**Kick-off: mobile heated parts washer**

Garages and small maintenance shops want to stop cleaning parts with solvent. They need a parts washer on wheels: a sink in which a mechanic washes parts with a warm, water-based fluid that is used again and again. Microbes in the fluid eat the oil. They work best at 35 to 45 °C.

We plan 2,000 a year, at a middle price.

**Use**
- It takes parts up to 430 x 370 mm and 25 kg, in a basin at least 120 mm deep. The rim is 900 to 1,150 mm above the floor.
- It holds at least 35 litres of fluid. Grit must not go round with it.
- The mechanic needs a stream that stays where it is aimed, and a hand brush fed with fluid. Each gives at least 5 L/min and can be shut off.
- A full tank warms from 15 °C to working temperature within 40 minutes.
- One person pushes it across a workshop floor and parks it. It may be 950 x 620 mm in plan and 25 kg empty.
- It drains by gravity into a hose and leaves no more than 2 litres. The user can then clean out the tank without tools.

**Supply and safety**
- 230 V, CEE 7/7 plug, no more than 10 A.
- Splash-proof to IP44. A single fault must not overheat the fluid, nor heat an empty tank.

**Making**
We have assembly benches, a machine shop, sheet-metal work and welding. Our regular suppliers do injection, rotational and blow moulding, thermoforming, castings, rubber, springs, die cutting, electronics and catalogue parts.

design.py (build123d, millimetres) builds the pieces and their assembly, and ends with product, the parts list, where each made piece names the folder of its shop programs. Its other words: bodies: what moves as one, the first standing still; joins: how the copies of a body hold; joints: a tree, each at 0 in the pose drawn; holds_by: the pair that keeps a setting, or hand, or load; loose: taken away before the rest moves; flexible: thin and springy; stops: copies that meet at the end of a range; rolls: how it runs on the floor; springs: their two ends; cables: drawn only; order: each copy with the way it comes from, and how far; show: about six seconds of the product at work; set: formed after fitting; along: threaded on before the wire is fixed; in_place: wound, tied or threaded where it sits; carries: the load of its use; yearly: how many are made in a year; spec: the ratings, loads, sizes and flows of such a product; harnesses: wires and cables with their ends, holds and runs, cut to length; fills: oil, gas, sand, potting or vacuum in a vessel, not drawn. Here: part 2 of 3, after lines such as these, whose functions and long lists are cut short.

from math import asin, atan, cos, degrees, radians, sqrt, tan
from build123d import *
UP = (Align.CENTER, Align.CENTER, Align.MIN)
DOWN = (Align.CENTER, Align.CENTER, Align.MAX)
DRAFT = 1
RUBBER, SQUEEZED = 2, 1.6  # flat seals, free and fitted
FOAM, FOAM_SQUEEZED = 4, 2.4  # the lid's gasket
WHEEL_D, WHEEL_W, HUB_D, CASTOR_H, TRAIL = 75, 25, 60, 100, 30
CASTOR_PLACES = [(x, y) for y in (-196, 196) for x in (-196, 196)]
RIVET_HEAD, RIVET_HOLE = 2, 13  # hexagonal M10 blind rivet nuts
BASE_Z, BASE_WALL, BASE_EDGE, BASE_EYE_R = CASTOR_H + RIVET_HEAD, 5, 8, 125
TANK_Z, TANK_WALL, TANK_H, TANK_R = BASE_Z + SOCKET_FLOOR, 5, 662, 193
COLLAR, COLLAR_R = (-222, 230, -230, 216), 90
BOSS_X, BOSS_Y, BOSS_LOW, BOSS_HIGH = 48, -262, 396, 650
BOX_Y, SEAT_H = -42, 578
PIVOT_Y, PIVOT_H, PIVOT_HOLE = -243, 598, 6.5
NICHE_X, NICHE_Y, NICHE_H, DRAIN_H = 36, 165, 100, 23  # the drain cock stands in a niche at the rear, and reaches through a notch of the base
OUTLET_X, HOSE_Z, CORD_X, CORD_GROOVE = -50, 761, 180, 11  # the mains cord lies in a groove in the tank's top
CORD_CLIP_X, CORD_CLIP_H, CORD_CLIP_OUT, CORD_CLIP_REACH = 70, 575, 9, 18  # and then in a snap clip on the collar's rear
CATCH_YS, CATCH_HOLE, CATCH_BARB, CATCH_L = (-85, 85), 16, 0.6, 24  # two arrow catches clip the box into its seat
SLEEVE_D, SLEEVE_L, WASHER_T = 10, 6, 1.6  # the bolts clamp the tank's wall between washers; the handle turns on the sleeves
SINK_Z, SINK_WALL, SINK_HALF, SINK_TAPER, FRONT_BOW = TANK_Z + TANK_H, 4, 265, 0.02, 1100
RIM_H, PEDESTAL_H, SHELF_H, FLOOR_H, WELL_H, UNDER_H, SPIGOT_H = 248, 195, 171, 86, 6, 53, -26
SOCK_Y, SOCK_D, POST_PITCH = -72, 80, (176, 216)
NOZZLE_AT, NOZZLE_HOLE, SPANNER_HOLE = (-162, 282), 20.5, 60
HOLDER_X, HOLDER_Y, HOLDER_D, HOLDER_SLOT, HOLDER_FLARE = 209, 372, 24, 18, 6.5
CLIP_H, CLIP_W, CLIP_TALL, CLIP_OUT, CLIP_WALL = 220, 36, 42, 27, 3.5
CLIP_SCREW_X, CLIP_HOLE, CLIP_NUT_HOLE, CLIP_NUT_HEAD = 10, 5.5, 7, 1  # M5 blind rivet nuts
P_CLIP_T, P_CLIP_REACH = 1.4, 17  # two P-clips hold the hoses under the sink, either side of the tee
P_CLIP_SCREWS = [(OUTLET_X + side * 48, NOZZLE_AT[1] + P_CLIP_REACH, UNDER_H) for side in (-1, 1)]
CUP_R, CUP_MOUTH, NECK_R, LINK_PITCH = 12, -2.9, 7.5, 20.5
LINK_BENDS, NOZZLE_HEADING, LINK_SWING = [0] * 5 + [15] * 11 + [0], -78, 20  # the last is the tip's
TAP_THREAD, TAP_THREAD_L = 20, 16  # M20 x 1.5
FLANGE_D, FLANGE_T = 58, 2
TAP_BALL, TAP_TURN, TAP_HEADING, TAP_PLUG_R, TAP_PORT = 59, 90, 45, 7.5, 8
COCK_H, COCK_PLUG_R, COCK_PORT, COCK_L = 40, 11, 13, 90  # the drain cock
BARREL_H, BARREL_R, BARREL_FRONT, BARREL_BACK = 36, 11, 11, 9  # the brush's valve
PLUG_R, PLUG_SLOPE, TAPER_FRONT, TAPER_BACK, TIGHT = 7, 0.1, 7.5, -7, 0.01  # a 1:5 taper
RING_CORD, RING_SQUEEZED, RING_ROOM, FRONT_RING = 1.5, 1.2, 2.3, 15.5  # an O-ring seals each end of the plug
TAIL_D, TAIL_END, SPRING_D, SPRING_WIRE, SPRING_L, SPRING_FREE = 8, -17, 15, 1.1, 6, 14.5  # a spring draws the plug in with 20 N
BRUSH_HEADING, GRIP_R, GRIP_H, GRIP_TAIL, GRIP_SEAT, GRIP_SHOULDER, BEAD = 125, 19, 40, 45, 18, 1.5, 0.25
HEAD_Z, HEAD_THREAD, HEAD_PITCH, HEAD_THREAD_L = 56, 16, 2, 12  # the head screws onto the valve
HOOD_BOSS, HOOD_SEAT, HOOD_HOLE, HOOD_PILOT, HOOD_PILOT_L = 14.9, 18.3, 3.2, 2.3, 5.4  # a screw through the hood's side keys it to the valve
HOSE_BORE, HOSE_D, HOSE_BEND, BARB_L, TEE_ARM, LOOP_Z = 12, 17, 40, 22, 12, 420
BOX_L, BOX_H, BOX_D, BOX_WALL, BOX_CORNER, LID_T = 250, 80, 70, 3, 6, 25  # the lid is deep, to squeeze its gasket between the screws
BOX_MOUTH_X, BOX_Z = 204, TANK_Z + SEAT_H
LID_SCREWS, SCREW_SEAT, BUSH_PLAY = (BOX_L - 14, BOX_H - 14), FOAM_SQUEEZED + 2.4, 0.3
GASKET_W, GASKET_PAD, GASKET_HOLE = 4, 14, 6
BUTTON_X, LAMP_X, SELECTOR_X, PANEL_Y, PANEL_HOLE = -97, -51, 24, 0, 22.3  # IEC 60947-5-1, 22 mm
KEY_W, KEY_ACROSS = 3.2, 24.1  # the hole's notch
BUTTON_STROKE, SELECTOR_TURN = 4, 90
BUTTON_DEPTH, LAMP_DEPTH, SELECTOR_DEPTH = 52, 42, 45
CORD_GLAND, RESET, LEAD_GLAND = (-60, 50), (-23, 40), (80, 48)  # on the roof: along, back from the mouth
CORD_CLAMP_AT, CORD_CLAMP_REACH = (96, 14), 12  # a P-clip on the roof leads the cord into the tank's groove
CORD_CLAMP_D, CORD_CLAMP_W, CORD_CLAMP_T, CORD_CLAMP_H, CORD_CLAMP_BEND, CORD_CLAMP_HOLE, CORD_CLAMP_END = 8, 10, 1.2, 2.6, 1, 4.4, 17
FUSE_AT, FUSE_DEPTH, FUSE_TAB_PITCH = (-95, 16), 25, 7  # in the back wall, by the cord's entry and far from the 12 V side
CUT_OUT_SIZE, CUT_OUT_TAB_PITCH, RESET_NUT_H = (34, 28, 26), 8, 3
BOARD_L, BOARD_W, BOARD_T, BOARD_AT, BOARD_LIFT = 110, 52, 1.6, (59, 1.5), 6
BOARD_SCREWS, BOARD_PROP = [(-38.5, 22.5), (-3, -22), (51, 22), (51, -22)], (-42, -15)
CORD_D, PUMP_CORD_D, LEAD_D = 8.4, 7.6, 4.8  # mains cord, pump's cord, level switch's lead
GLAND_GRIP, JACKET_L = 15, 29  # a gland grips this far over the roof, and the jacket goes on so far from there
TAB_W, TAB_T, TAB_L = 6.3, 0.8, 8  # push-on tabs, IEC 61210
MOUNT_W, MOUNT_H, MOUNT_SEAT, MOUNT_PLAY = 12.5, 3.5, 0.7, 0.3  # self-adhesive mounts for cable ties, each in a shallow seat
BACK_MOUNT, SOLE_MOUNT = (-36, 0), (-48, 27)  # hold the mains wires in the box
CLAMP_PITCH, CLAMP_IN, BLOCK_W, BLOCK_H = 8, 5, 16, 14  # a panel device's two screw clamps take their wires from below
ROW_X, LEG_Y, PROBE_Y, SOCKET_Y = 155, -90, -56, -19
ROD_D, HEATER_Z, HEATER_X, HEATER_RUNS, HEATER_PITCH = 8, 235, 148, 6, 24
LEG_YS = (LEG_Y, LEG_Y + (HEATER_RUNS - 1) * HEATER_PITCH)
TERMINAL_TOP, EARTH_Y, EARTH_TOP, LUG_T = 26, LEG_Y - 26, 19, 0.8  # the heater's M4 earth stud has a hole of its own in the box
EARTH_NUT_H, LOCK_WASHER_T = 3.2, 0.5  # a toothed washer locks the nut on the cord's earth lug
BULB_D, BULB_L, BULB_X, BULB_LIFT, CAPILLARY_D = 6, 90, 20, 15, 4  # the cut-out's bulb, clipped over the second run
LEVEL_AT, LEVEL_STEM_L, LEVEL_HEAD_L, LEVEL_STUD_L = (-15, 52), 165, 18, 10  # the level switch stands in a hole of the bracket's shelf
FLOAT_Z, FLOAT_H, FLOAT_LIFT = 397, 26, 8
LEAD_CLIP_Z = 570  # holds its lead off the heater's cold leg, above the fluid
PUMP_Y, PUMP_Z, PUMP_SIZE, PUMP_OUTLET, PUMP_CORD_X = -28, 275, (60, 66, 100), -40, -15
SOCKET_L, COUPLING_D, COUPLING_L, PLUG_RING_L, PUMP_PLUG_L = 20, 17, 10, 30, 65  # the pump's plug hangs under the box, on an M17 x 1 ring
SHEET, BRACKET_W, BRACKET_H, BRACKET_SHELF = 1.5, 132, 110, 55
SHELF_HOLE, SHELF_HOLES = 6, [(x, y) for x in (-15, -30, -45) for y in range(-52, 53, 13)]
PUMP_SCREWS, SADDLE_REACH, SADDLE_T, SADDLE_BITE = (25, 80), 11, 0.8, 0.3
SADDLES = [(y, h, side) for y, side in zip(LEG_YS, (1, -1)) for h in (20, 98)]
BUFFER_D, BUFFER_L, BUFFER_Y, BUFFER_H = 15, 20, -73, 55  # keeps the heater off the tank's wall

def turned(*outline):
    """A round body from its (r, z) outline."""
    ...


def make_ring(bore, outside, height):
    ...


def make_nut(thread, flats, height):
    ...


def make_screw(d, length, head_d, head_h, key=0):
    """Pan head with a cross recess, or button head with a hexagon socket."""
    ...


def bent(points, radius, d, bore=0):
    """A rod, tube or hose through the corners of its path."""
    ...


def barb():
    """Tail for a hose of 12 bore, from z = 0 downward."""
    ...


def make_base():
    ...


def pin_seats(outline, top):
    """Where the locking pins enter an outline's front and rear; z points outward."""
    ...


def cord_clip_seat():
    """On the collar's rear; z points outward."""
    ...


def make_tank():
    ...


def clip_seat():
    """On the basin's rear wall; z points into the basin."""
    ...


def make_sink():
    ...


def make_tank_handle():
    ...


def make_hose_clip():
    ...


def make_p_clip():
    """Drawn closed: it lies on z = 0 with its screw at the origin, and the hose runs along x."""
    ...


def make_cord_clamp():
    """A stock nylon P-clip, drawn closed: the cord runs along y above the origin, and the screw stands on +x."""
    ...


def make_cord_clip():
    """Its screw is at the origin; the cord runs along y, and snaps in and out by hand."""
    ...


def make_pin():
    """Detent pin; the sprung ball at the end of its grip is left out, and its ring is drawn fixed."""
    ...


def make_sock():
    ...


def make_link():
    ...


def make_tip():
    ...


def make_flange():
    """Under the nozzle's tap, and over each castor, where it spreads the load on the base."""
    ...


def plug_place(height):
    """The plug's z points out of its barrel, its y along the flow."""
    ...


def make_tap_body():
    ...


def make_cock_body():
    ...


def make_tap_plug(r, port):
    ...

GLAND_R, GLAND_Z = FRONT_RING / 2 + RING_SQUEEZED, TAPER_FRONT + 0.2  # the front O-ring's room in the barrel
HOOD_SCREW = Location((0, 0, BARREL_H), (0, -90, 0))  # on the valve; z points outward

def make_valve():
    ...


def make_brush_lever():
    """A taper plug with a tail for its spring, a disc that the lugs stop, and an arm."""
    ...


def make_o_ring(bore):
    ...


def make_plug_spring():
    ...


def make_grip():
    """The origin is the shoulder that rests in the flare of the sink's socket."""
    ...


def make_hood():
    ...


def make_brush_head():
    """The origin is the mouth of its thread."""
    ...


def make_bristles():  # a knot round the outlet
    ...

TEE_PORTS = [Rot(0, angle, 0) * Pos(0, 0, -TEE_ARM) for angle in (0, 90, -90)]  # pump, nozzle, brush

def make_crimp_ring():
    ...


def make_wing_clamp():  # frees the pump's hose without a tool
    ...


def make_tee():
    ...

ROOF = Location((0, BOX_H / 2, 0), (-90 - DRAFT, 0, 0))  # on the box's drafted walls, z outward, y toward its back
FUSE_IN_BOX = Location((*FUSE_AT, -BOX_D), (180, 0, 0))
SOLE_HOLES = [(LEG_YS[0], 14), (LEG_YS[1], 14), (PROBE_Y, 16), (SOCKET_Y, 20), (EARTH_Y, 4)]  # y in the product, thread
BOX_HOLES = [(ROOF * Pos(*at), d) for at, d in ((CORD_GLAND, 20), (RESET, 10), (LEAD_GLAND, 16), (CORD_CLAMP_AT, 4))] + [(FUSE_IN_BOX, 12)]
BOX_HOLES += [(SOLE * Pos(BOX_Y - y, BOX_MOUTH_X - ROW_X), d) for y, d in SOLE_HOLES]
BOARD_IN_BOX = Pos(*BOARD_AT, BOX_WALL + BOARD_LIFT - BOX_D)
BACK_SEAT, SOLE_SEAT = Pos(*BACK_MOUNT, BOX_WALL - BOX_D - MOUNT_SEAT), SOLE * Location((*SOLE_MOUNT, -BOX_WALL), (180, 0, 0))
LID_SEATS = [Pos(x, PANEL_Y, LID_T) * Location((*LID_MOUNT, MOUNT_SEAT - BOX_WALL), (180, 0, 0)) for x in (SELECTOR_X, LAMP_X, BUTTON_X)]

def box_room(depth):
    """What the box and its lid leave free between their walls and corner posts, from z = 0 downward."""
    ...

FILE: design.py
def catch():
    """Its neck stands in a hole of the tank's seat; two barbed arms spring out under it, and let go at a pull."""
    r, under = CATCH_HOLE / 2 - 0.5, -TANK_WALL - 0.2
    half = [(r, 1), (r, -4), (2, -4), (2, 5 - CATCH_L), (3.2, 5 - CATCH_L), (r - 1.3, under), (r, under), (CATCH_HOLE / 2 + CATCH_BARB, under - 1.2),
            (4.5, 2 - CATCH_L), (2, -CATCH_L)]
    with BuildPart() as arrow:
        with BuildSketch():
            Polygon(*[(-x, y) for x, y in half], *half[::-1], align=None)
        extrude(amount=-BOX_WALL)
    return arrow.part


def mount_recess():
    with BuildPart() as recess:
        with BuildSketch():
            Rectangle(MOUNT_W + MOUNT_PLAY, MOUNT_W + MOUNT_PLAY)
        extrude(amount=2 * MOUNT_SEAT, taper=-20)
    return recess.part


def mount_fork():
    """The seat on the sole is open toward the mouth, and runs on to the back wall so that the core draws."""
    w = (MOUNT_W + MOUNT_PLAY) / 2
    half = [(w, -w), (w + 0.3, w), (w + 1.5, w), (w + 2.5, SOLE_MOUNT[1] + BOX_WALL / 2 - BOX_D)]
    with BuildPart() as fork:
        with BuildSketch(Plane.XY.offset(-MOUNT_SEAT)):
            Polygon(*[(-x, y) for x, y in half], *half[::-1], align=None)
        extrude(amount=2 * MOUNT_SEAT)
    return fork.part


def box_moulding():
    with BuildPart() as box:
        with BuildSketch():
            RectangleRounded(BOX_L, BOX_H, BOX_CORNER)
        extrude(amount=-BOX_D, taper=DRAFT)
        fillet(box.faces().sort_by(Axis.Z)[0].edges(), 2)
        add(box_room(BOX_D - BOX_WALL), mode=Mode.SUBTRACT)
        with Locations([(x, -BOX_H / 2) for x in CATCH_YS]):
            add(catch())
        with GridLocations(*LID_SCREWS, 2, 2):
            Cone(1.3, 1.45, 14, align=DOWN, mode=Mode.SUBTRACT)
            add(turned((0, -16), (2.9, -16), (3.6, -BOX_D), (0, -BOX_D)), mode=Mode.SUBTRACT)  # posts are cored from behind
        with Locations(BOARD_IN_BOX), Locations(BOARD_SCREWS):
            Cone(3.2, 3, BOARD_LIFT, align=DOWN)
            Cone(1.1, 1.2, BOARD_LIFT + 1.5, align=DOWN, mode=Mode.SUBTRACT)
        with Locations(BOARD_IN_BOX), Locations(BOARD_PROP):  # under the terminals
            Cone(1.5, 1.3, BOARD_LIFT, align=DOWN)
        add(BACK_SEAT * mount_recess(), mode=Mode.SUBTRACT)
        add(SOLE_SEAT * mount_fork())
    return box.part


def make_box():
    with BuildPart() as box:
        add(box_moulding())
        for place, thread in BOX_HOLES:
            with Locations(place):
                Cylinder((thread + BUSH_PLAY) / 2, 3 * BOX_WALL, mode=Mode.SUBTRACT)
    return box.part


def make_lid():
    with BuildPart() as lid:
        with BuildSketch(Plane.XY.offset(FOAM_SQUEEZED)):
            RectangleRounded(BOX_L, BOX_H, BOX_CORNER)
        extrude(amount=LID_T - FOAM_SQUEEZED, taper=DRAFT)
        fillet(lid.faces().sort_by(Axis.Z)[-1].edges(), 2)
        with Locations(Location((0, 0, FOAM_SQUEEZED), (180, 0, 0))):
            add(box_room(LID_T - FOAM_SQUEEZED - BOX_WALL), mode=Mode.SUBTRACT)
        with GridLocations(*LID_SCREWS, 2, 2):
            Cylinder(GASKET_HOLE / 2, FOAM_SQUEEZED, align=UP)  # collars limit the gasket's squeeze
            add(turned((0, 0), (1.8, 0), (1.9, SCREW_SEAT), (3.5, SCREW_SEAT), (3.8, LID_T), (0, LID_T)), mode=Mode.SUBTRACT)
        with Locations([(x, PANEL_Y, LID_T) for x in (BUTTON_X, LAMP_X, SELECTOR_X)]):
            Cylinder(PANEL_HOLE / 2, BOX_WALL, align=DOWN, mode=Mode.SUBTRACT)
            Box(KEY_W, KEY_ACROSS - PANEL_HOLE / 2, BOX_WALL, align=(Align.CENTER, Align.MIN, Align.MAX), mode=Mode.SUBTRACT)
        with Locations(LID_SEATS):
            add(mount_recess(), mode=Mode.SUBTRACT)
    return lid.part


def make_lid_gasket():
    with BuildSketch() as window:
        Rectangle(BOX_L - 2 * GASKET_W, BOX_H - 2 * GASKET_W)
        with GridLocations(BOX_L, BOX_H, 2, 2):
            RectangleRounded(2 * GASKET_PAD, 2 * GASKET_PAD, BOX_CORNER, mode=Mode.SUBTRACT)
    with BuildPart() as gasket:
        with BuildSketch():
            RectangleRounded(BOX_L, BOX_H, BOX_CORNER)
            add(window.sketch, mode=Mode.SUBTRACT)
            with GridLocations(*LID_SCREWS, 2, 2):
                Circle(GASKET_HOLE / 2, mode=Mode.SUBTRACT)
        extrude(amount=FOAM)
    return gasket.part


def make_board():
    with BuildPart() as board:
        with BuildSketch():
            Rectangle(BOARD_L, BOARD_W)
            with Locations(BOARD_SCREWS):
                Circle(1.6, mode=Mode.SUBTRACT)
        extrude(amount=BOARD_T)
    return board.part


def make_panel_body(depth):
    """Bezel, keyed M22 x 1.5 barrel and terminal block of a panel device."""
    with BuildPart() as body:
        add(turned((0, -26), (11, -26), (11, 0), (14.75, 0), (14.75, 8), (14, 10), (12, 10), (12, 3), (0, 3)))
        Box(BLOCK_W, BLOCK_H, depth, align=DOWN)
        Box(KEY_W - 0.3, 12.6, 2, align=(Align.CENTER, Align.MIN, Align.MAX))
        with Locations((0, 0, -depth)), GridLocations(CLAMP_PITCH, 0, 2, 1):
            Cylinder(2.5, 4, mode=Mode.SUBTRACT)
            with Locations((0, -BLOCK_H / 2, CLAMP_IN)):
                Cylinder(1, BLOCK_H, rotation=(90, 0, 0), mode=Mode.SUBTRACT)
    return body.part


def make_cap(low, high):
    with BuildPart() as cap:
        with Locations((0, 0, low)):
            Cylinder(11.9, high - low, align=UP)
        fillet(cap.edges().sort_by(Axis.Z)[-1], 1.5)
    return cap.part


def make_lamp():
    with BuildPart() as lamp:
        add([make_panel_body(LAMP_DEPTH), make_cap(3, 13)])
    return lamp.part


def make_selector_knob():
    with BuildPart() as knob:
        add(make_cap(3, 13))
        with BuildSketch(Plane.XY.offset(13)):
            SlotOverall(26, 8, rotation=90)
        extrude(amount=12, taper=5)
    return knob.part


def make_gland(thread, flats, height, cable):
    """Metric cable gland, EN 62444."""
    with BuildPart() as gland:
        Cylinder(flats / 2 - 0.5, height, align=UP)
        fillet(gland.edges().sort_by(Axis.Z)[-1], 5)
        with Locations((0, 0, 0), (0, 0, 0.4 * height)):
            add(make_nut(0, flats, 0.25 * height))
        Cylinder(thread / 2, 11, align=DOWN)
        Cylinder(cable / 2, 3 * height, mode=Mode.SUBTRACT)
    return gland.part


def tab():
    """A push-on tab; the origin is its tip."""
    with BuildPart() as blade:
        Box(TAB_W, TAB_T, TAB_L, align=DOWN)
    return blade.part


CUT_OUT_UNDER = -BOX_WALL - CUT_OUT_SIZE[2]
CUT_OUT_TABS = [Location(((n - 1.5) * CUT_OUT_TAB_PITCH, -8, CUT_OUT_UNDER - TAB_L), (180, 0, 90)) for n in range(4)]  # L out, L in, N in, N out
EARTH_TAB = Location((-CUT_OUT_SIZE[0] / 2 - TAB_L, -8, -24), (0, -90, 90))
FUSE_TABS = [Location((0, side * FUSE_TAB_PITCH / 2, -FUSE_DEPTH - TAB_L), (180, 0, 0)) for side in (1, -1)]  # foot contact, cap contact


def make_cut_out():
    """Its switch lies under the roof, and its M10 x 1 bush goes through it."""
    with BuildPart() as cut_out:
        with Locations((0, 0, -BOX_WALL)):
            Box(*CUT_OUT_SIZE, align=DOWN)
            Cylinder(5, 16, align=UP)
        with Locations(CUT_OUT_TABS, EARTH_TAB):
            add(tab())
    return cut_out.part


def make_bulb():
    with BuildPart() as bulb:
        Cylinder(BULB_D / 2, BULB_L, align=UP)
        fillet(bulb.edges().filter_by(GeomType.CIRCLE), 1)
    return bulb.part


def make_rod_clip(held):
    """Two sprung jaws, back to back: one on the heater's rod along x, one for the bulb or a lead above it."""
    with BuildPart() as clip:
        with BuildSketch(Plane.YZ):
            Rectangle(0.8, BULB_LIFT, align=(Align.CENTER, Align.MIN))
            for z, d, mouth in ((0, ROD_D, Align.MAX), (BULB_LIFT, held, Align.MIN)):
                with Locations((0, z)):
                    Circle(d / 2 + 0.4)
                    Circle(d / 2, mode=Mode.SUBTRACT)
                    Rectangle(0.85 * d, d, align=(Align.CENTER, mouth), mode=Mode.SUBTRACT)
        extrude(amount=4, both=True)
    return clip.part


def make_reset_cap():
    with BuildPart() as cap:
        add(turned((5, 0), (8.5, 0), (8.5, 2), (7.5, 3), (7.5, 14), (6.5, 15), (0, 15), (0, 12), (5, 12)))
    return cap.part


def make_fuse_holder():
    """Cap, M12 x 1 barrel, body and tabs of a panel fuse holder."""
    with BuildPart() as holder:
        add(turned((0, -FUSE_DEPTH), (5.2, -FUSE_DEPTH), (5.2, -12), (6, -12), (6, 0), (7.5, 0), (7.5, 3), (6, 3), (6, 11), (0, 11)))
        with Locations(FUSE_TABS):
            add(tab())
    return holder.part


def make_heater():
    """A serpentine on two cold legs with M14 x 1.5 bushes, ceramic end beads and tabs; the origin is level with the box's underside, on the tank's axis."""
    z, bead = HEATER_Z - BOX_Z, TERMINAL_TOP - TAB_L
    path = [(ROW_X, LEG_YS[0], -SQUEEZED), (ROW_X, LEG_YS[0], z)]
    for run in range(HEATER_RUNS - 1):
        path += [(HEATER_X if run % 2 else -HEATER_X, LEG_Y + n * HEATER_PITCH, z) for n in (run, run + 1)]
    path += [(ROW_X, LEG_YS[1], z), (ROW_X, LEG_YS[1], -SQUEEZED)]
    with BuildPart() as heater:
        add(bent(path, HEATER_PITCH / 2 - 0.1, ROD_D))
        with Locations([(ROW_X, y) for y in LEG_YS]):
            add(turned((0, -5), (11, -5), (11, -SQUEEZED), (7, -SQUEEZED), (7, 13), (4.5, 13), (4.5, bead), (0, bead)))
            add(Pos(0, 0, TERMINAL_TOP) * Rot(0, 0, 90) * tab())
        with Locations((ROW_X, EARTH_Y, -5)):  # the earth stud stands on a lug brazed to the first bush
            Cylinder(7, 5 - SQUEEZED, align=UP)
            Box(14, LEG_Y - EARTH_Y, 5 - SQUEEZED, align=(Align.CENTER, Align.MIN, Align.MIN))
            Cylinder(2, 5 + EARTH_TOP, align=UP)
    return heater.part


def make_tie_mount():
    """The wires run along x, over its bridge."""
    with BuildPart() as mount:
        Box(MOUNT_W, MOUNT_W, 1.2, align=UP)
        Box(7, 4, MOUNT_H, align=UP)
        with Locations((0, 0, 1.2)):
            Box(3.2, 4, 1.3, align=UP, mode=Mode.SUBTRACT)
    return mount.part


def make_pump_socket():
    """Its M20 x 1.5 stem goes through the sole; key and contacts are left out."""
    r, mouth = COUPLING_D / 2, -SOCKET_L - COUPLING_L
    with BuildPart() as socket:
        add(turned((0, 11), (10, 11), (10, 0), (12, 0), (12, -SOCKET_L), (r, -SOCKET_L), (r, mouth), (0, mouth)))
        with Locations((0, 0, -8)):
            add(make_nut(0, 25, 8))
    return socket.part


def make_pump_plug():
    """The origin is the mouth of its threaded ring, which is drawn as one with its cord grip."""
    r, neck = COUPLING_D / 2, -PLUG_RING_L
    return turned((0, -COUPLING_L), (r, -COUPLING_L), (r, 0), (12, 0), (12, neck + 5), (10, neck), (13.5, neck), (13.5, -PUMP_PLUG_L), (0, -PUMP_PLUG_L))


def make_level_head():
    """Moulded over the lead, on top of the stem."""
    return turned((0, 0), (5.5, 0), (5.5, 8), (3.5, LEVEL_HEAD_L), (0, LEVEL_HEAD_L))


def make_level_stem():
    """It stands on an M5 stud; two collars stop the float, and the thermistor sits under the lower one."""
    low = FLOAT_Z - PUMP_Z
    with BuildPart() as stem:
        Cylinder(ROD_D / 2, LEVEL_STEM_L, align=UP)
        add(make_nut(0, 12, 5))
        Cylinder(2.5, LEVEL_STUD_L, align=DOWN)
        with Locations((0, 0, low - 1), (0, 0, low + FLOAT_H + FLOAT_LIFT + 1)):
            Cylinder(8, 2)
    return stem.part


def make_pump():
    """The origin is the foot of its back; it draws through slots in its front."""
    depth, width, height = PUMP_SIZE
    with BuildPart() as pump:
        Box(depth, width, height, align=(Align.MAX, Align.CENTER, Align.MIN))
        fillet(pump.edges(), 5)
        with Locations(Location((PUMP_OUTLET, 0, height), (180, 0, 0))):
            add(barb())
        with Locations((PUMP_OUTLET, 0, 15)):
            Cylinder(15, 30, align=UP, mode=Mode.SUBTRACT)
            Cylinder(4.5, 2 * height, align=UP, mode=Mode.SUBTRACT)
        with Locations([(-depth, 0, z) for z in (18, 26, 34, 42)]):
            Box(30, 24, 4, mode=Mode.SUBTRACT)
        with Locations([(0, 0, z) for z in PUMP_SCREWS]):
            Cylinder(1.4, 20, rotation=(0, 90, 0), mode=Mode.SUBTRACT)
    return pump.part


def bracket_holes():
    """(y, z, diameter) in the bracket's back."""
    return [(y + side * SADDLE_REACH - PUMP_Y, h, 4.5) for y, h, side in SADDLES] + [(BUFFER_Y - PUMP_Y, BUFFER_H, 4.5)] + [(0, h, 3.8) for h in PUMP_SCREWS]


def make_bracket():
    """The origin is the inside of its corner."""
    with BuildPart() as bracket:
        with BuildSketch(Plane.XZ) as side:
            Polygon((0, 0), (0, BRACKET_H), (SHEET, BRACKET_H), (SHEET, -SHEET), (-BRACKET_SHELF, -SHEET), (-BRACKET_SHELF, 0), align=None)
            for corner, radius in (((SHEET, -SHEET), 2 * SHEET), ((0, 0), SHEET)):
                fillet(side.vertices().sort_by_distance(corner)[0], radius)
        extrude(amount=BRACKET_W / 2, both=True)
        for y, z, d in bracket_holes():
            with Locations((0, y, z)):
                Cylinder(d / 2, 4 * SHEET, rotation=(0, 90, 0), mode=Mode.SUBTRACT)
        with Locations(SHELF_HOLES):
            Cylinder(SHELF_HOLE / 2, 4 * SHEET, mode=Mode.SUBTRACT)
    return bracket.part


def make_saddle():
    """One-hole clip, lower than its tube: the tube runs along y over the origin, the screw is at +x."""
    r = ROD_D / 2
    with BuildPart() as saddle:
        with BuildSketch(Plane.XZ):
            with Locations((0, r - SADDLE_BITE)):
                Circle(r + SADDLE_T)
                Rectangle(3 * r, 2 * r, align=(Align.CENTER, Align.MIN), mode=Mode.INTERSECT)
                Circle(r, mode=Mode.SUBTRACT)
            with Locations((r, 0)):
                Rectangle(SADDLE_T, r - SADDLE_BITE, align=Align.MIN)
                Rectangle(SADDLE_REACH + 1, SADDLE_T, align=Align.MIN)
        extrude(amount=5, both=True)
        with Locations((SADDLE_REACH, 0)):
            Cylinder(2.2, 4, mode=Mode.SUBTRACT)
    return saddle.part


def make_buffer():
    with BuildPart() as buffer:
        Cylinder(BUFFER_D / 2, BUFFER_L, align=UP)
        fillet(buffer.edges().sort_by(Axis.Z)[-1], 2)
        Cylinder(2, 10, align=DOWN)
    return buffer.part


def make_mains_plug():  # CEE 7/7 with an earth-leakage trip
    with BuildPart() as body:
        add(turned((0, 0), (18.5, 0), (18.5, 18), (25, 18), (25, 80), (7, 95), (6, 110), (0, 110)))
        with GridLocations(19, 0, 2, 1):
            Cylinder(2.4, 19, align=DOWN)
    return body.part


# ---------------------------------------------------------------- castors: the head's top is z = 0, the wheel trails along +x

AXLE = Location((TRAIL, 0, WHEEL_D / 2 - CASTOR_H), (90, 0, 0))


def make_castor_head():
    return turned((0, 25), (5, 25), (5, 0), (20, 0), (22, -2), (22, -5), (6, -5), (6, -8), (8.5, -8), (8.5, -10), (0, -10))


def make_castor_fork(brake):
    with BuildPart() as fork:
        with BuildSketch(Plane.XZ):
            with Locations((0, -12)):
                Rectangle(30, 2)
            with Locations((TRAIL, AXLE.position.Z)):
                Circle(10)
            make_hull()
        extrude(amount=17, both=True)
        Box(200, 29, 200, mode=Mode.SUBTRACT)
        add(turned((6.1, -5.1), (23, -5.1), (24, -14), (14.5, -14), (14.5, -7.8), (6.1, -7.8)))
        with Locations(AXLE):
            Cylinder(4, 38)
        if brake:
            with BuildSketch(Plane.XZ):
                Polygon((20, -10), (52, -16), (80, -12), (80, -18), (52, -22), (20, -14), align=None)
            extrude(amount=14, both=True)
    return fork.part


def make_castor_hub():
    with BuildPart() as hub, Locations(AXLE):
        Cylinder(HUB_D / 2, WHEEL_W)
        Cylinder(9, 28.6)
        Cylinder(4.1, 30, mode=Mode.SUBTRACT)
    return hub.part


def make_castor_tyre():
    with BuildPart() as tyre, Locations(AXLE):
        Cylinder(WHEEL_D / 2, WHEEL_W)
        fillet(tyre.edges().filter_by(GeomType.CIRCLE), 5)
        Cylinder(HUB_D / 2, WHEEL_W, mode=Mode.SUBTRACT)
    return tyre.part


def make_castor_nut():
    """Drawn as set: its neck has folded to a collar behind the wall."""
    with BuildPart() as nut:
        add([make_nut(10, RIVET_HOLE, 18), Pos(0, 0, BASE_WALL) * make_ring(11, 17.5, 2)])
        Cylinder(9.5, RIVET_HEAD, align=DOWN)
        Cylinder(5.5, 16, mode=Mode.SUBTRACT)
    return nut.part


def make_clip_nut():
    """Drawn before its neck folds to a collar behind the wall."""
    with BuildPart() as nut:
        add(make_ring(5, CLIP_NUT_HOLE, 14.5))
        Cylinder(5, CLIP_NUT_HEAD, align=DOWN)
        Cylinder(2.75, 18, mode=Mode.SUBTRACT)
    return nut.part


# ---------------------------------------------------------------- where the pieces sit

FLIP, ON_SEAL = Rot(180, 0, 0), Pos(0, 0, SQUEEZED)
CASTORS = [Location((x, y, CASTOR_H), (0, 0, 90)) for x, y in CASTOR_PLACES]
TANK, SINK = Pos(0, 0, TANK_Z), Pos(0, 0, SINK_Z)
PIVOT = TANK * Pos(0, PIVOT_Y, PIVOT_H)
BOLTS = [PIVOT * Rot(0, angle, 0) for angle in (-90, 90)]
DRAIN = TANK * Location((0, NICHE_Y, DRAIN_H), (-90, 0, 0))
COCK_PLUG = DRAIN * ON_SEAL * plug_place(COCK_H)
PINS = [TANK * seat for seat in pin_seats(COLLAR, TANK_H)]
CORD_CLIP = TANK * cord_clip_seat() * Pos(0, 0, CLIP_NUT_HEAD)
CLIP = SINK * clip_seat()
CLIP_SCREWS = [CLIP * Pos(x, 0) for x in (-CLIP_SCREW_X, CLIP_SCREW_X)]
P_CLIPS = [SINK * Pos(screw) * FLIP * Pos(0, 0, CLIP_NUT_HEAD) for screw in P_CLIP_SCREWS]
NOZZLE = SINK * Pos(*NOZZLE_AT, PEDESTAL_H)
BRUSH_SUNK = HOLDER_FLARE - sqrt(HOLDER_FLARE ** 2 - (HOLDER_FLARE - GRIP_SHOULDER) ** 2)
BRUSH = SINK * Location((HOLDER_X, HOLDER_Y, RIM_H - BRUSH_SUNK), (0, 0, BRUSH_HEADING))
TAPS = [NOZZLE * Location((0, 0, SQUEEZED + FLANGE_T), (0, 0, TAP_HEADING)), BRUSH * Pos(0, 0, GRIP_SEAT)]
PLUGS = [tap * plug_place(BARREL_H) for tap in TAPS]
TAIL, HEAD = PLUGS[1] * FLIP * Pos(0, 0, BARREL_BACK), TAPS[1] * Pos(0, 0, HEAD_Z)
LINKS = [TAPS[0] * Location((0, 0, TAP_BALL), (0, 0, NOZZLE_HEADING - TAP_HEADING))]
for bend in LINK_BENDS[1:]:
    LINKS.append(LINKS[-1] * Location((0, 0, LINK_PITCH), (0, bend, 0)))

BOX = Location((BOX_MOUTH_X, BOX_Y, BOX_Z), (0, -DRAFT, 0)) * Plane.YZ.location * Pos(0, BOX_H / 2)  # its sole lies level
BOARD = BOX * BOARD_IN_BOX
BUTTON, LAMP, SELECTOR = [BOX * Pos(x, PANEL_Y, LID_T) for x in (BUTTON_X, LAMP_X, SELECTOR_X)]
CORD_IN, CUT_OUT, LEAD_IN = [BOX * ROOF * Pos(*at) for at in (CORD_GLAND, RESET, LEAD_GLAND)]
FUSE, CORD_CLAMP = BOX * FUSE_IN_BOX, BOX * ROOF * Pos(*CORD_CLAMP_AT)
BOX_MOUNTS, LID_MOUNTS = [BOX * BACK_SEAT, BOX * SOLE_SEAT], [BOX * seat for seat in LID_SEATS]
*LEGS, PROBE, SOCKET, EARTH = [Pos(ROW_X, y, BOX_Z) for y, _ in SOLE_HOLES]
PUMP_PLUG = SOCKET * Pos(0, 0, -SQUEEZED - SOCKET_L)
EARTH_NUTS = [EARTH * Pos(0, 0, BOX_WALL + 0.8 + n * (EARTH_NUT_H + LUG_T) + min(n, 1) * LOCK_WASHER_T) for n in range(3)]  # each ring lug lies between two nuts
RUN = Pos(BULB_X, LEG_Y + HEATER_PITCH, HEATER_Z)
BULB = RUN * Location((0, 0, BULB_LIFT), (0, 90, 0))
PUMP = Pos(ROW_X - ROD_D / 2 - SHEET, PUMP_Y, PUMP_Z)
LEVEL = PUMP * Pos(*LEVEL_AT)
LEAD_CLIP = Location((ROW_X, LEG_YS[1], LEAD_CLIP_Z), (0, -90, 0))
CLIPS = [PUMP * Plane((SHEET, y - PUMP_Y, h), x_dir=(0, side, 0), z_dir=(1, 0, 0)).location for y, h, side in SADDLES]
BUFFER = PUMP * Location((SHEET, BUFFER_Y - PUMP_Y, BUFFER_H), (0, 90, 0))
TEE_Z = SINK_Z + UNDER_H - CLIP_NUT_HEAD - P_CLIP_T - HOSE_D / 2
TEE = Pos(OUTLET_X, NOZZLE_AT[1], TEE_Z)
BARBS = [PUMP * Pos(PUMP_OUTLET, 0, PUMP_SIZE[2]) * FLIP, TEE * TEE_PORTS[0], TEE * TEE_PORTS[1], TAPS[0] * Pos(0, 0, -TAP_THREAD_L),
         TEE * TEE_PORTS[2], TAPS[1] * Pos(0, 0, -TAP_THREAD_L)]  # two to a hose
CRIMPED = (0, 2, 3, 4, 5)
MAINS_PLUG = Location((-340, 370, 25), (-90, 0, 0))


def at(place, x=0, y=0, z=0):
    return [round(v, 4) for v in (place * Pos(x, y, z)).position]


def way(place, length=1):
    return [round(length * v, 6) for v in place.z_axis.direction]


def make_hose(n):
    """0 from the pump to the tee, 1 on to the nozzle, 2 on to the brush, with a loop of slack."""
    start, end = [at(barb_at, z=-1) for barb_at in BARBS[2 * n:2 * n + 2]]
    corners = [[(*start[:2], HOSE_Z), (OUTLET_X, 150, HOSE_Z), (OUTLET_X, end[1], HOSE_Z)],
               [(*end[:2], TEE_Z)],
               [(50, start[1], TEE_Z), (50, start[1], LOOP_Z), (-80, HOLDER_Y, LOOP_Z), (-80, HOLDER_Y, 890), (*end[:2], 890)]][n]
    return bent([tuple(start), *corners, tuple(end)], HOSE_BEND, HOSE_D, HOSE_BORE)


if __name__ == "__main__":
    castor_head, castor_hub, castor_tyre, flange = make_castor_head(), make_castor_hub(), make_castor_tyre(), make_flange()
    castor_nut, clip_nut = make_castor_nut(), make_clip_nut()
    fork, brake_fork, link, saddle = make_castor_fork(False), make_castor_fork(True), make_link(), make_saddle()
    p_clip, tie_mount = make_p_clip(), make_tie_mount()
    m4_seal, clamp_washer, earth_nut = make_ring(4, 12, RUBBER), make_ring(4.3, 12, 1), make_nut(4, 7, EARTH_NUT_H)
    sleeve, washer, crimp_ring, pin = make_ring(6.4, SLEEVE_D, SLEEVE_L), make_ring(6.4, 18, WASHER_T), make_crimp_ring(), make_pin()
    panel_nut, heater_washer = make_ring(22, 29, 5), make_ring(15, 28, 2.5)
    heater_seal, m16_seal, m20_seal, bulb_clip = make_ring(14, 22, RUBBER), make_ring(16, 22, RUBBER), make_ring(20, 30, RUBBER), make_rod_clip(BULB_D)
    m4_nut, m6_nut, m14_nut, m16_nut, m20_nut = make_nut(4, 7, 5), make_nut(6, 10, 7), make_nut(14, 21, 7), make_nut(16, 22, 5), make_nut(20, 26, 6)
    pivot_bolt, saddle_screw, clip_screw = make_screw(6, 25, 10.5, 3.3, 4), make_screw(4, 10, 8, 3.1), make_screw(5, 20, 9.5, 2.75, 3)
    lid_screw, pump_screw, board_screw = make_screw(3.5, 16, 6.6, 2.9), make_screw(3.5, 9.5, 6.6, 2.9), make_screw(2.9, 8, 5.5, 2.4)
    under_roof, over_sole, under_sole = Pos(0, 0, -BOX_WALL) * FLIP, Pos(0, 0, BOX_WALL), Pos(0, 0, -SQUEEZED)
    inner_washer, outer_washer = BOSS_X - TANK_WALL - WASHER_T, BOSS_X + WASHER_T + SLEEVE_L
    assembly = Compound(children=[
        Pos(0, 0, BASE_Z) * make_base(),  # Base-1
        *[Pos(x, y, BASE_Z) * castor_nut for x, y in CASTOR_PLACES],  # Rivet nut
        *[p * flange for p in CASTORS],  # Castor plate
        *[p * castor_head for p in CASTORS[:2]],  # Castor head
        *[p * fork for p in CASTORS[:2]],  # Castor fork
        *[p * castor_hub for p in CASTORS[:2]],  # Castor hub
        *[p * castor_tyre for p in CASTORS[:2]],  # Castor tyre
        *[p * castor_head for p in CASTORS[2:]],  # Braked castor head
        *[p * brake_fork for p in CASTORS[2:]],  # Braked castor fork
        *[p * castor_hub for p in CASTORS[2:]],  # Braked castor hub
        *[p * castor_tyre for p in CASTORS[2:]],  # Braked castor tyre
        TANK * make_tank(),  # Tank-1
        DRAIN * ON_SEAL * make_cock_body(),  # Drain cock-1
        COCK_PLUG * Rot(0, 0, TAP_TURN) * make_tap_plug(COCK_PLUG_R, COCK_PORT),  # Drain plug-1
        PIVOT * make_tank_handle(),  # Tank handle-1
        *[p * Pos(0, 0, BOSS_X + WASHER_T) * sleeve for p in BOLTS],  # Pivot sleeve
        *[p * Pos(0, 0, z) * washer for z in (outer_washer, inner_washer, BOSS_X) for p in BOLTS],  # Pivot washer
        *[p * Pos(0, 0, outer_washer + WASHER_T) * pivot_bolt for p in BOLTS],  # Pivot bolt
        *[p * Pos(0, 0, inner_washer) * FLIP * m6_nut for p in BOLTS],  # Pivot nut
        SINK * make_sink(),  # Sink-1
        *[p * pin for p in PINS],  # Sink pin
        SINK * Pos(0, SOCK_Y, WELL_H) * make_sock(),  # Filter sock-1
        CLIP * make_hose_clip(),  # Hose clip-1
        *[p * FLIP * clip_nut for p in CLIP_SCREWS],  # Clip nut
        *[p * Pos(0, 0, CLIP_WALL) * clip_screw for p in CLIP_SCREWS],  # Clip screw
        *[p * p_clip for p in P_CLIPS],  # P-clip
        *[SINK * Pos(screw) * clip_nut for screw in P_CLIP_SCREWS],  # Clip nut
        TANK * cord_clip_seat() * FLIP * clip_nut,  # Clip nut-5
        CORD_CLIP * make_cord_clip(),  # Cord clip-1
        *[p * Pos(0, 0, 2 * P_CLIP_T) * clip_screw for p in (*P_CLIPS, CORD_CLIP)],  # Clip screw
        *[p * m20_seal for p in (NOZZLE, CORD_IN, SOCKET * FLIP, DRAIN)],  # Seal M20
        NOZZLE * ON_SEAL * flange,  # Flange-1
        *[p * m20_nut for p in (NOZZLE * Pos(0, 0, -SINK_WALL) * FLIP, CORD_IN * under_roof, SOCKET * over_sole,
                                DRAIN * Pos(0, 0, -TANK_WALL) * FLIP)],  # Locknut M20
        TAPS[0] * make_tap_body(),  # Tap body-1
        PLUGS[0] * make_tap_plug(TAP_PLUG_R, TAP_PORT),  # Tap plug-1
        *[p * link for p in LINKS[:-1]],  # Link
        LINKS[-1] * make_tip(),  # Nozzle tip-1
        BRUSH * make_grip(),  # Brush grip-1
        TAPS[1] * make_valve(),  # Brush valve-1
        PLUGS[1] * make_brush_lever(),  # Brush lever-1
        PLUGS[1] * Pos(0, 0, GLAND_Z + RING_ROOM / 2) * make_o_ring(FRONT_RING),  # Plug seal-1
        PLUGS[1] * Pos(0, 0, TAPER_BACK - RING_ROOM / 2 - 0.2) * make_o_ring(TAIL_D),  # Tail seal-1
        TAIL * make_plug_spring(),  # Plug spring-1
        TAIL * Pos(0, 0, SPRING_L) * make_ring(TAIL_D - 0.3, SPRING_D + 0.5, 0.3),  # Plug clip-1
        BRUSH * Pos(0, 0, GRIP_H) * make_hood(),  # Brush hood-1
        TAPS[1] * HOOD_SCREW * Pos(0, 0, HOOD_SEAT) * board_screw,  # Hood screw-1

        HEAD * Pos(0, 0, HEAD_THREAD_L) * make_ring(11, 15, RUBBER),  # Head seal-1
        HEAD * make_brush_head(),  # Brush head-1
        HEAD * make_bristles(),  # Bristles-1
        TEE * make_tee(),  # Tee-1
        Location() * make_hose(0),  # Pump hose-1
        Location() * make_hose(1),  # Nozzle hose-1
        Location() * make_hose(2),  # Brush hose-1
        *[BARBS[n] * Pos(0, 0, -10) * crimp_ring for n in CRIMPED],  # Crimp ring
        BARBS[1] * Pos(0, 0, -10) * make_wing_clamp(),  # Wing clamp-1
        BOX * make_box(),  # Control box-1
        BOX * Pos(0, 0, (FOAM_SQUEEZED - FOAM) / 2) * make_lid_gasket(),  # Lid gasket-1
        BOX * make_lid(),  # Lid-1
        *[BOX * Pos(0, 0, SCREW_SEAT) * p * lid_screw for p in GridLocations(*LID_SCREWS, 2, 2)],  # Lid screw
        BOARD * make_board(),  # Board-1
        *[BOARD * Pos(x, y, BOARD_T) * board_screw for x, y in BOARD_SCREWS],  # Board screw
        BUTTON * make_panel_body(BUTTON_DEPTH),  # Pump switch-1
        BUTTON * make_cap(3 + BUTTON_STROKE, 11),  # Pump button-1
        LAMP * make_lamp(),  # Lamp-1
        SELECTOR * make_panel_body(SELECTOR_DEPTH),  # Heat switch-1
        SELECTOR * make_selector_knob(),  # Heat knob-1
        *[p * under_roof * panel_nut for p in (BUTTON, LAMP, SELECTOR)],  # Panel nut
        CORD_IN * ON_SEAL * make_gland(20, 25, 27, CORD_D),  # Cord gland-1
        CORD_CLAMP * Pos(0, CORD_CLAMP_REACH) * Rot(0, 0, -90) * make_cord_clamp(),  # Cord clamp-1
        CORD_CLAMP * Pos(0, 0, CORD_CLAMP_H + 1) * make_screw(4, 16, 8, 3.1),  # Cord clamp screw-1
        CORD_CLAMP * under_roof * m4_seal,  # Cord clamp seal-1
        *[CORD_CLAMP * p * clamp_washer for p in (under_roof * ON_SEAL, Pos(0, 0, CORD_CLAMP_H))],  # Cord clamp washer
        CORD_CLAMP * under_roof * ON_SEAL * Pos(0, 0, 1) * m4_nut,  # Cord clamp nut-1
        LEAD_IN * ON_SEAL * make_gland(16, 19, 23, LEAD_D),  # Gland-1
        PROBE * FLIP * ON_SEAL * make_gland(16, 19, 23, CAPILLARY_D),  # Probe gland-1
        *[p * m16_seal for p in (LEAD_IN, PROBE * FLIP)],  # Seal M16
        *[p * m16_nut for p in (LEAD_IN * under_roof, PROBE * over_sole)],  # Locknut M16
        CUT_OUT * make_cut_out(),  # Cut-out-1
        CUT_OUT * make_ring(10, 14, RUBBER),  # Seal M10-1
        CUT_OUT * ON_SEAL * make_nut(10, 14, RESET_NUT_H),  # Cut-out nut-1
        CUT_OUT * ON_SEAL * Pos(0, 0, RESET_NUT_H) * make_reset_cap(),  # Reset cap-1
        BULB * make_bulb(),  # Cut-out bulb-1
        *[RUN * Pos(x, 0) * bulb_clip for x in (15, BULB_L - 25)],  # Bulb clip
        FUSE * ON_SEAL * make_fuse_holder(),  # Fuse holder-1
        FUSE * make_ring(12, 15, RUBBER),  # Seal M12-1
        FUSE * under_roof * make_nut(12, 15, 4),  # Fuse holder nut-1
        Pos(0, 0, BOX_Z) * make_heater(),  # Heater-1
        *[p * under_sole * heater_seal for p in LEGS],  # Heater seal
        *[p * over_sole * heater_washer for p in LEGS],  # Heater washer
        *[p * over_sole * Pos(0, 0, 2.5) * m14_nut for p in LEGS],  # Heater nut
        EARTH * under_sole * m4_seal,  # Earth seal-1
        EARTH * over_sole * make_ring(4.3, 9, 0.8),  # Earth washer-1
        *[p * earth_nut for p in EARTH_NUTS[:2]],  # Earth nut
        EARTH_NUTS[1] * Pos(0, 0, -LOCK_WASHER_T) * make_ring(4.3, 8, LOCK_WASHER_T),  # Earth lock washer-1
        EARTH_NUTS[2] * m4_nut,  # Earth lock nut-1
        *[p * tie_mount for p in BOX_MOUNTS + LID_MOUNTS],  # Tie mount
        SOCKET * under_sole * make_pump_socket(),  # Pump socket-1
        PUMP_PLUG * make_pump_plug(),  # Pump plug-1
        LEVEL * Pos(0, 0, LEVEL_STEM_L) * make_level_head(),  # Level switch head-1
        LEVEL * make_level_stem(),  # Level switch stem-1
        LEVEL * Pos(0, 0, FLOAT_Z - PUMP_Z) * make_ring(ROD_D + 0.6, 26, FLOAT_H),  # Float-1
        LEVEL * Pos(0, 0, -SHEET) * FLIP * make_ring(5.3, 10, 1),  # Stem washer-1
        LEVEL * Pos(0, 0, -SHEET - 1) * FLIP * make_nut(5, 8, 6),  # Stem nut-1
        LEAD_CLIP * make_rod_clip(LEAD_D),  # Lead clip-1
        PUMP * make_bracket(),  # Pump bracket-1
        PUMP * make_pump(),  # Pump-1
        *[PUMP * Location((SHEET, 0, h), (0, 90, 0)) * pump_screw for h in PUMP_SCREWS],  # Pump screw
        *[p * saddle for p in CLIPS],  # Saddle
        *[p * Pos(SADDLE_REACH, 0, SADDLE_T) * saddle_screw for p in CLIPS],  # Saddle screw
        *[p * Pos(SADDLE_REACH, 0, -SHEET) * FLIP * m4_nut for p in CLIPS],  # Saddle nut
        BUFFER * make_buffer(),  # Wall buffer-1
        BUFFER * Pos(0, 0, -SHEET) * FLIP * m4_nut,  # Buffer nut-1
        MAINS_PLUG * make_mains_plug(),  # Mains plug-1
    ])


# ---------------------------------------------------------------- the product

def made(folder, material, finish, *threads):
    return {"folder": folder, "material": material, "finish": finish, **({"threads": list(threads)} if threads else {})}


def bought(name, material, finish, grams, *threads):
    return {"bought": name, "material": material, "finish": finish, "grams": grams, **({"threads": list(threads)} if threads else {})}


def thread(male, d, start, end, pitch=1.5, x=0, y=0):
    return {"male": male, "d": d, "pitch": pitch, "from": [x, y, start], "to": [x, y, end]}


def copies(name, *numbers):
    return [f"{name}-{n}" for n in numbers]


def put(names, side, travel=40):
    return {"put": names, "from": side, "travel": travel}


def ball_joint(n, place, bend):
    """A link bends 20 degrees any way from straight; "turn" is the bend in the hose's plane. It also twists all round."""
    aside = int((LINK_SWING ** 2 - bend ** 2) ** 0.5)
    return {"name": CHAIN_BODIES[n + 1], "type": "ball", "on": CHAIN_BODIES[n], "moves": CHAIN_BODIES[n + 1], "at": at(place),
            "axis": way(place * Rot(-90, 0, 0)), "holds_by": CHAIN[n:n + 2],
            "range": {"turn": [-LINK_SWING - bend, LINK_SWING - bend], "tilt": [-aside, aside], "lean": [-aside, aside]}}


TAP_THREADS = thread(True, TAP_THREAD, 0, -TAP_THREAD_L)
GRIP_THREADS = thread(False, TAP_THREAD, GRIP_SEAT, 1)
VALVE_THREADS = TAP_THREADS, thread(True, HEAD_THREAD, HEAD_Z - 1, HEAD_Z + HEAD_THREAD_L, HEAD_PITCH)
HEAD_THREADS = thread(False, HEAD_THREAD, 0, HEAD_THREAD_L + SQUEEZED, HEAD_PITCH)
BARREL_THREADS = thread(True, 22, 0, -26)
BLACK, BLUE, ORANGE, GREY, STEEL = "#1b1b1c plastic", "#2a8fe0 plastic", "#f0552a plastic", "#d4d4d2 plastic", "stainless steel 304"
PUSH_BUTTON = "latching push-button switch, 22 mm, green, 1 NO, 12 V 1 A"
SELECTOR_SWITCH = "rotary selector switch, 22 mm, yellow, off and on, 1 NO, 12 V 1 A"
LEVEL_SWITCH = "float level switch, reed 12 V 0.5 A, with NTC thermistor 10k, stem 8 x 165 on an M5 stud, IP68, with PUR lead 4 x 0.25 mm2"
NOZZLE_TAP = "tap for 1/2 in jointed coolant hose, acetal, with M20 x 1.5 bulkhead thread and 12 mm hose tail"
DRAIN_COCK = "quarter-turn drain cock, polypropylene, M20 x 1.5 bulkhead thread, 13 mm bore, 19 mm hose tail"
CASTOR_KINDS = {"Castor": "swivel castor, 75 mm wheel with rubber tyre, M10 stem, 60 kg",
                "Braked castor": "swivel castor with brake, 75 mm wheel with rubber tyre, M10 stem, 60 kg"}
CASTOR_COPIES = [{part: f"{kind} {part}-{n}" for part in ("head", "fork", "hub", "tyre")} for kind in CASTOR_KINDS for n in (1, 2)]
CHAIN = ["Tap body-1", *copies("Link", *range(1, len(LINKS))), "Nozzle tip-1"]
CHAIN_BODIES = ["frame", *[f"link {n}" for n in range(1, len(LINKS))], "tip"]
HOSE_ENDS = [("Pump hose-1", "Pump-1"), ("Pump hose-1", "Tee-1"), ("Nozzle hose-1", "Tee-1"), ("Nozzle hose-1", "Tap body-1"),
             ("Brush hose-1", "Tee-1"), ("Brush hose-1", "Brush valve-1")]
CRIMP_RINGS = {end: f"Crimp ring-{n}" for n, end in enumerate(CRIMPED, 1)}
ABOVE, BELOW, LEFT, RIGHT, FRONT, REAR = [0, 0, 1], [0, 0, -1], [-1, 0, 0], [1, 0, 0], [0, -1, 0], [0, 1, 0]
OVER_STUDS, UNDER_ROOF = [[0, 0, TERMINAL_TOP], [100, 0, 0]], [way(CORD_IN, -12), [100, 0, 0]]
BOX_TIES, LID_TIES = copies("Tie mount", 1, 2), copies("Tie mount", 3, 4, 5)


# ---------------------------------------------------------------- wiring
# Mains wires lie at the back of the box, 12 V wires in its lid and at its far end

def across(place):
    return [round(v, 6) for v in place.x_axis.direction]


def in_box(*points):
    return [at(BOX, *point) for point in points]


def terminal(copy, by, point, out, **more):
    return {"on": copy, "by": by, "at": point, "out": out, **more}


def spade(copy, tip, **more):
    """A fully insulated receptacle, pushed home on its tab."""
    return terminal(copy, f"spade {TAB_W}", at(tip, z=-1.5), way(tip), row=across(tip), **more)


def flag(copy, tip, out):
    """The same, with the wire leaving sideways."""
    return terminal(copy, f"flag {TAB_W}", at(tip, z=-TAB_L / 2), out, row=way(tip))


def strip(entry):
    """A cable's jacket ends just inside its gland."""
    return {"by": "strip", "at": at(entry, z=GLAND_GRIP - JACKET_L), "along": way(entry, -1)}


def gland(copy, entry):
    return {"by": copy, "at": at(entry, z=GLAND_GRIP), "along": way(entry)}


def tie(copy, mount, bundle):
    return {"tie": copy, "at": at(mount, z=MOUNT_H + bundle / 2), "along": across(mount)}


SUPPLY_A, HEATER_A, PUMP_A, CONTROL_A, NTC_A = 9, 8.7, 0.2, 0.15, 0.001
BROWN_WIRE, BLUE_WIRE, EARTH_WIRE = [f"1.5 mm2 silicone {colour}" for colour in ("brown", "blue", "green-yellow")]
GROOVE_Z = TANK_Z + TANK_H - 5
CAPILLARY = [at(CUT_OUT, z=CUT_OUT_UNDER), at(CUT_OUT, z=CUT_OUT_UNDER - 14), *[(ROW_X, PROBE_Y, z) for z in (735, 720, 693, 600, 520, 450, 385, 330, 300, 270)],
             at(BULB, 0, 4, BULB_L + 28), at(BULB, z=BULB_L)]

# Cord, fuse, board, cut-out, heater. The cord's cores get their terminals once it is through the gland; its earth core is the longest
MAINS = {
    "name": "Mains", "after": "Board screw-4",
    "ends": {
        "plug": terminal("Mains plug-1", "mould", at(MAINS_PLUG, z=110), way(MAINS_PLUG)), "strip": strip(CORD_IN),
        "J1": {"board": "Board-1", "ref": "J1"},
        **{name: flag("Fuse holder-1", FUSE * ON_SEAL * tip, REAR) for name, tip in zip(("fuse in", "fuse out"), FUSE_TABS)},
        **{name: spade("Cut-out-1", CUT_OUT * tip, after="Locknut M16-2")
           for name, tip in zip(("L out", "L in", "N in", "N out", "case"), (*CUT_OUT_TABS, EARTH_TAB))},
        **{name: flag("Heater-1", leg * Pos(0, 0, TERMINAL_TOP), FRONT) for name, leg in zip(("heater L", "heater N"), LEGS)},
        "earth": terminal("Heater-1", "ring M4", at(EARTH_NUTS[0], z=EARTH_NUT_H), FRONT, row=ABOVE),
        "bond": terminal("Heater-1", "ring M4", at(EARTH_NUTS[1], z=EARTH_NUT_H), RIGHT, row=ABOVE, after="Earth nut-2")},
    "holds": {
        "clip": {"by": "Cord clip-1", "at": at(CORD_CLIP, CORD_CLIP_REACH, z=CORD_CLIP_OUT), "along": ABOVE, "after": "@module"},
        "clamp": {"by": "Cord clamp-1", "at": at(CORD_CLAMP, 0, CORD_CLAMP_REACH, CORD_CLAMP_T + CORD_CLAMP_D / 2), "along": FRONT, "after": "Cord clamp nut-1"},
        "gland": gland("Cord gland-1", CORD_IN), "back": tie(BOX_TIES[0], BOX_MOUNTS[0], 6), "sole": tie(BOX_TIES[1], BOX_MOUNTS[1], 3.2)},
    "runs": [
        ["plug", 1470, [-360, 610, 6], [-310, 710, 5], [-210, 680, 5], [-150, 520, 5], [-115, 400, 15], [-70, 320, 130], [-5, 265, 340], [65, 235, 540], "clip",
         305, [98, 230, 765], [150, 236, 790], [CORD_X, 200, GROOVE_Z], [CORD_X, 140, GROOVE_Z], "clamp",
         195, [178, 10, 815], [174, -35, 842], [165, -72, 853], [154, -96, 842], "gland", JACKET_L, "strip"],
        ["strip", 45, *in_box((-61, 14, -47), (-72, 10, -42)), "fuse in"],
        ["strip", 110, *in_box((-62, 8, -52), (-80, -5, -54), (-104, -9, -50), (-108, -27, -48)), "earth"],
        ["strip", 42, *in_box((-57, 8, -55)), "back", 38, *in_box((-16, 1, -59)), "J1"],
        ["fuse out", 65, *in_box((-78, 18, -47), (-68, 8, -60)), "back"],
        ["J1", 72, *in_box((-13, -10, -59), (-26, -19, -55), (-28, -22, -40)), "L in"],
        ["J1", 66, *in_box((-15, -2, -57), (-23, -13, -49), (-20, -20, -39)), "N in"],
        ["L out", 62, *in_box((-43, -20, -32), (-56, -18, -33), (-63, -17, -42)), "heater L"],
        ["N out", 70, *in_box((-5, -26, -28), (22, -31, -26)), "sole", 42, *in_box((59, -28, -31), (58, -21, -44)), "heater N"],
        ["bond", 62, *in_box((-75, -15, -29), (-75, 6, -30)), "case"]],
    "cables": [{"kind": "3x1.5 rubber cable", "d": CORD_D, "from": "plug", "to": "strip",
                "cores": [["LINE", "L", "1", "brown", SUPPLY_A], ["N", "N", "2", "blue", SUPPLY_A], ["PE", "PE", "3", "green-yellow", 0]]}],
    "wires": [
        ["LINE", "strip.1", "fuse in.1", "1.5 mm2 flex brown", SUPPLY_A], ["N", "strip.2", "J1.1", "1.5 mm2 flex blue", SUPPLY_A],
        ["PE", "strip.3", "earth.1", "1.5 mm2 flex green-yellow"], ["PE", "bond.1", "case.1", EARTH_WIRE],
        ["L", "fuse out.1", "J1.5", BROWN_WIRE, SUPPLY_A],
        ["HEATER", "J1.6", "L in.1", BROWN_WIRE, HEATER_A], ["HEATER_L", "L out.1", "heater L.1", BROWN_WIRE, HEATER_A],
        ["N", "J1.2", "N in.1", BLUE_WIRE, HEATER_A], ["HEATER_N", "N out.1", "heater N.1", BLUE_WIRE, HEATER_A]]}

# The pump is of class II, and lies behind the board's 1 A fuse
PUMP_FEED = {
    "name": "Pump socket leads", "after": "Board screw-4",
    "ends": {"socket": terminal("Pump socket-1", "lead", at(SOCKET, 3, z=11 - SQUEEZED), ABOVE, row=REAR, pitch=4), "J1": {"board": "Board-1", "ref": "J1"}},
    "runs": [["socket", 70, *in_box((22, -23, -41), (12, -10, -38), (-2, 0, -42)), "J1"]],
    "wires": [["PUMP", "J1.4", "socket.1", "0.75 mm2 brown", PUMP_A], ["N", "J1.3", "socket.2", "0.75 mm2 blue", PUMP_A]]}

PUMP_CORD = {
    "name": "Pump cord", "after": "Pump plug-1",
    "ends": {"plug": terminal("Pump socket-1", "M17 2", at(PUMP_PLUG, z=-PUMP_PLUG_L), BELOW, drawn="Pump plug-1", amps=5),
             "pump": terminal("Pump-1", "lead", at(PUMP, PUMP_CORD_X, z=PUMP_SIZE[2]), ABOVE)},
    "runs": [["plug", 260, [ROW_X, SOCKET_Y + 6, 550], [146, SOCKET_Y, 460], "pump"]],
    "cables": [{"kind": "2x1 submersible rubber cable", "d": PUMP_CORD_D, "from": "plug", "to": "pump",
                "cores": [["PUMP", "1", "1", "brown", PUMP_A], ["N", "2", "2", "blue", PUMP_A]]}]}
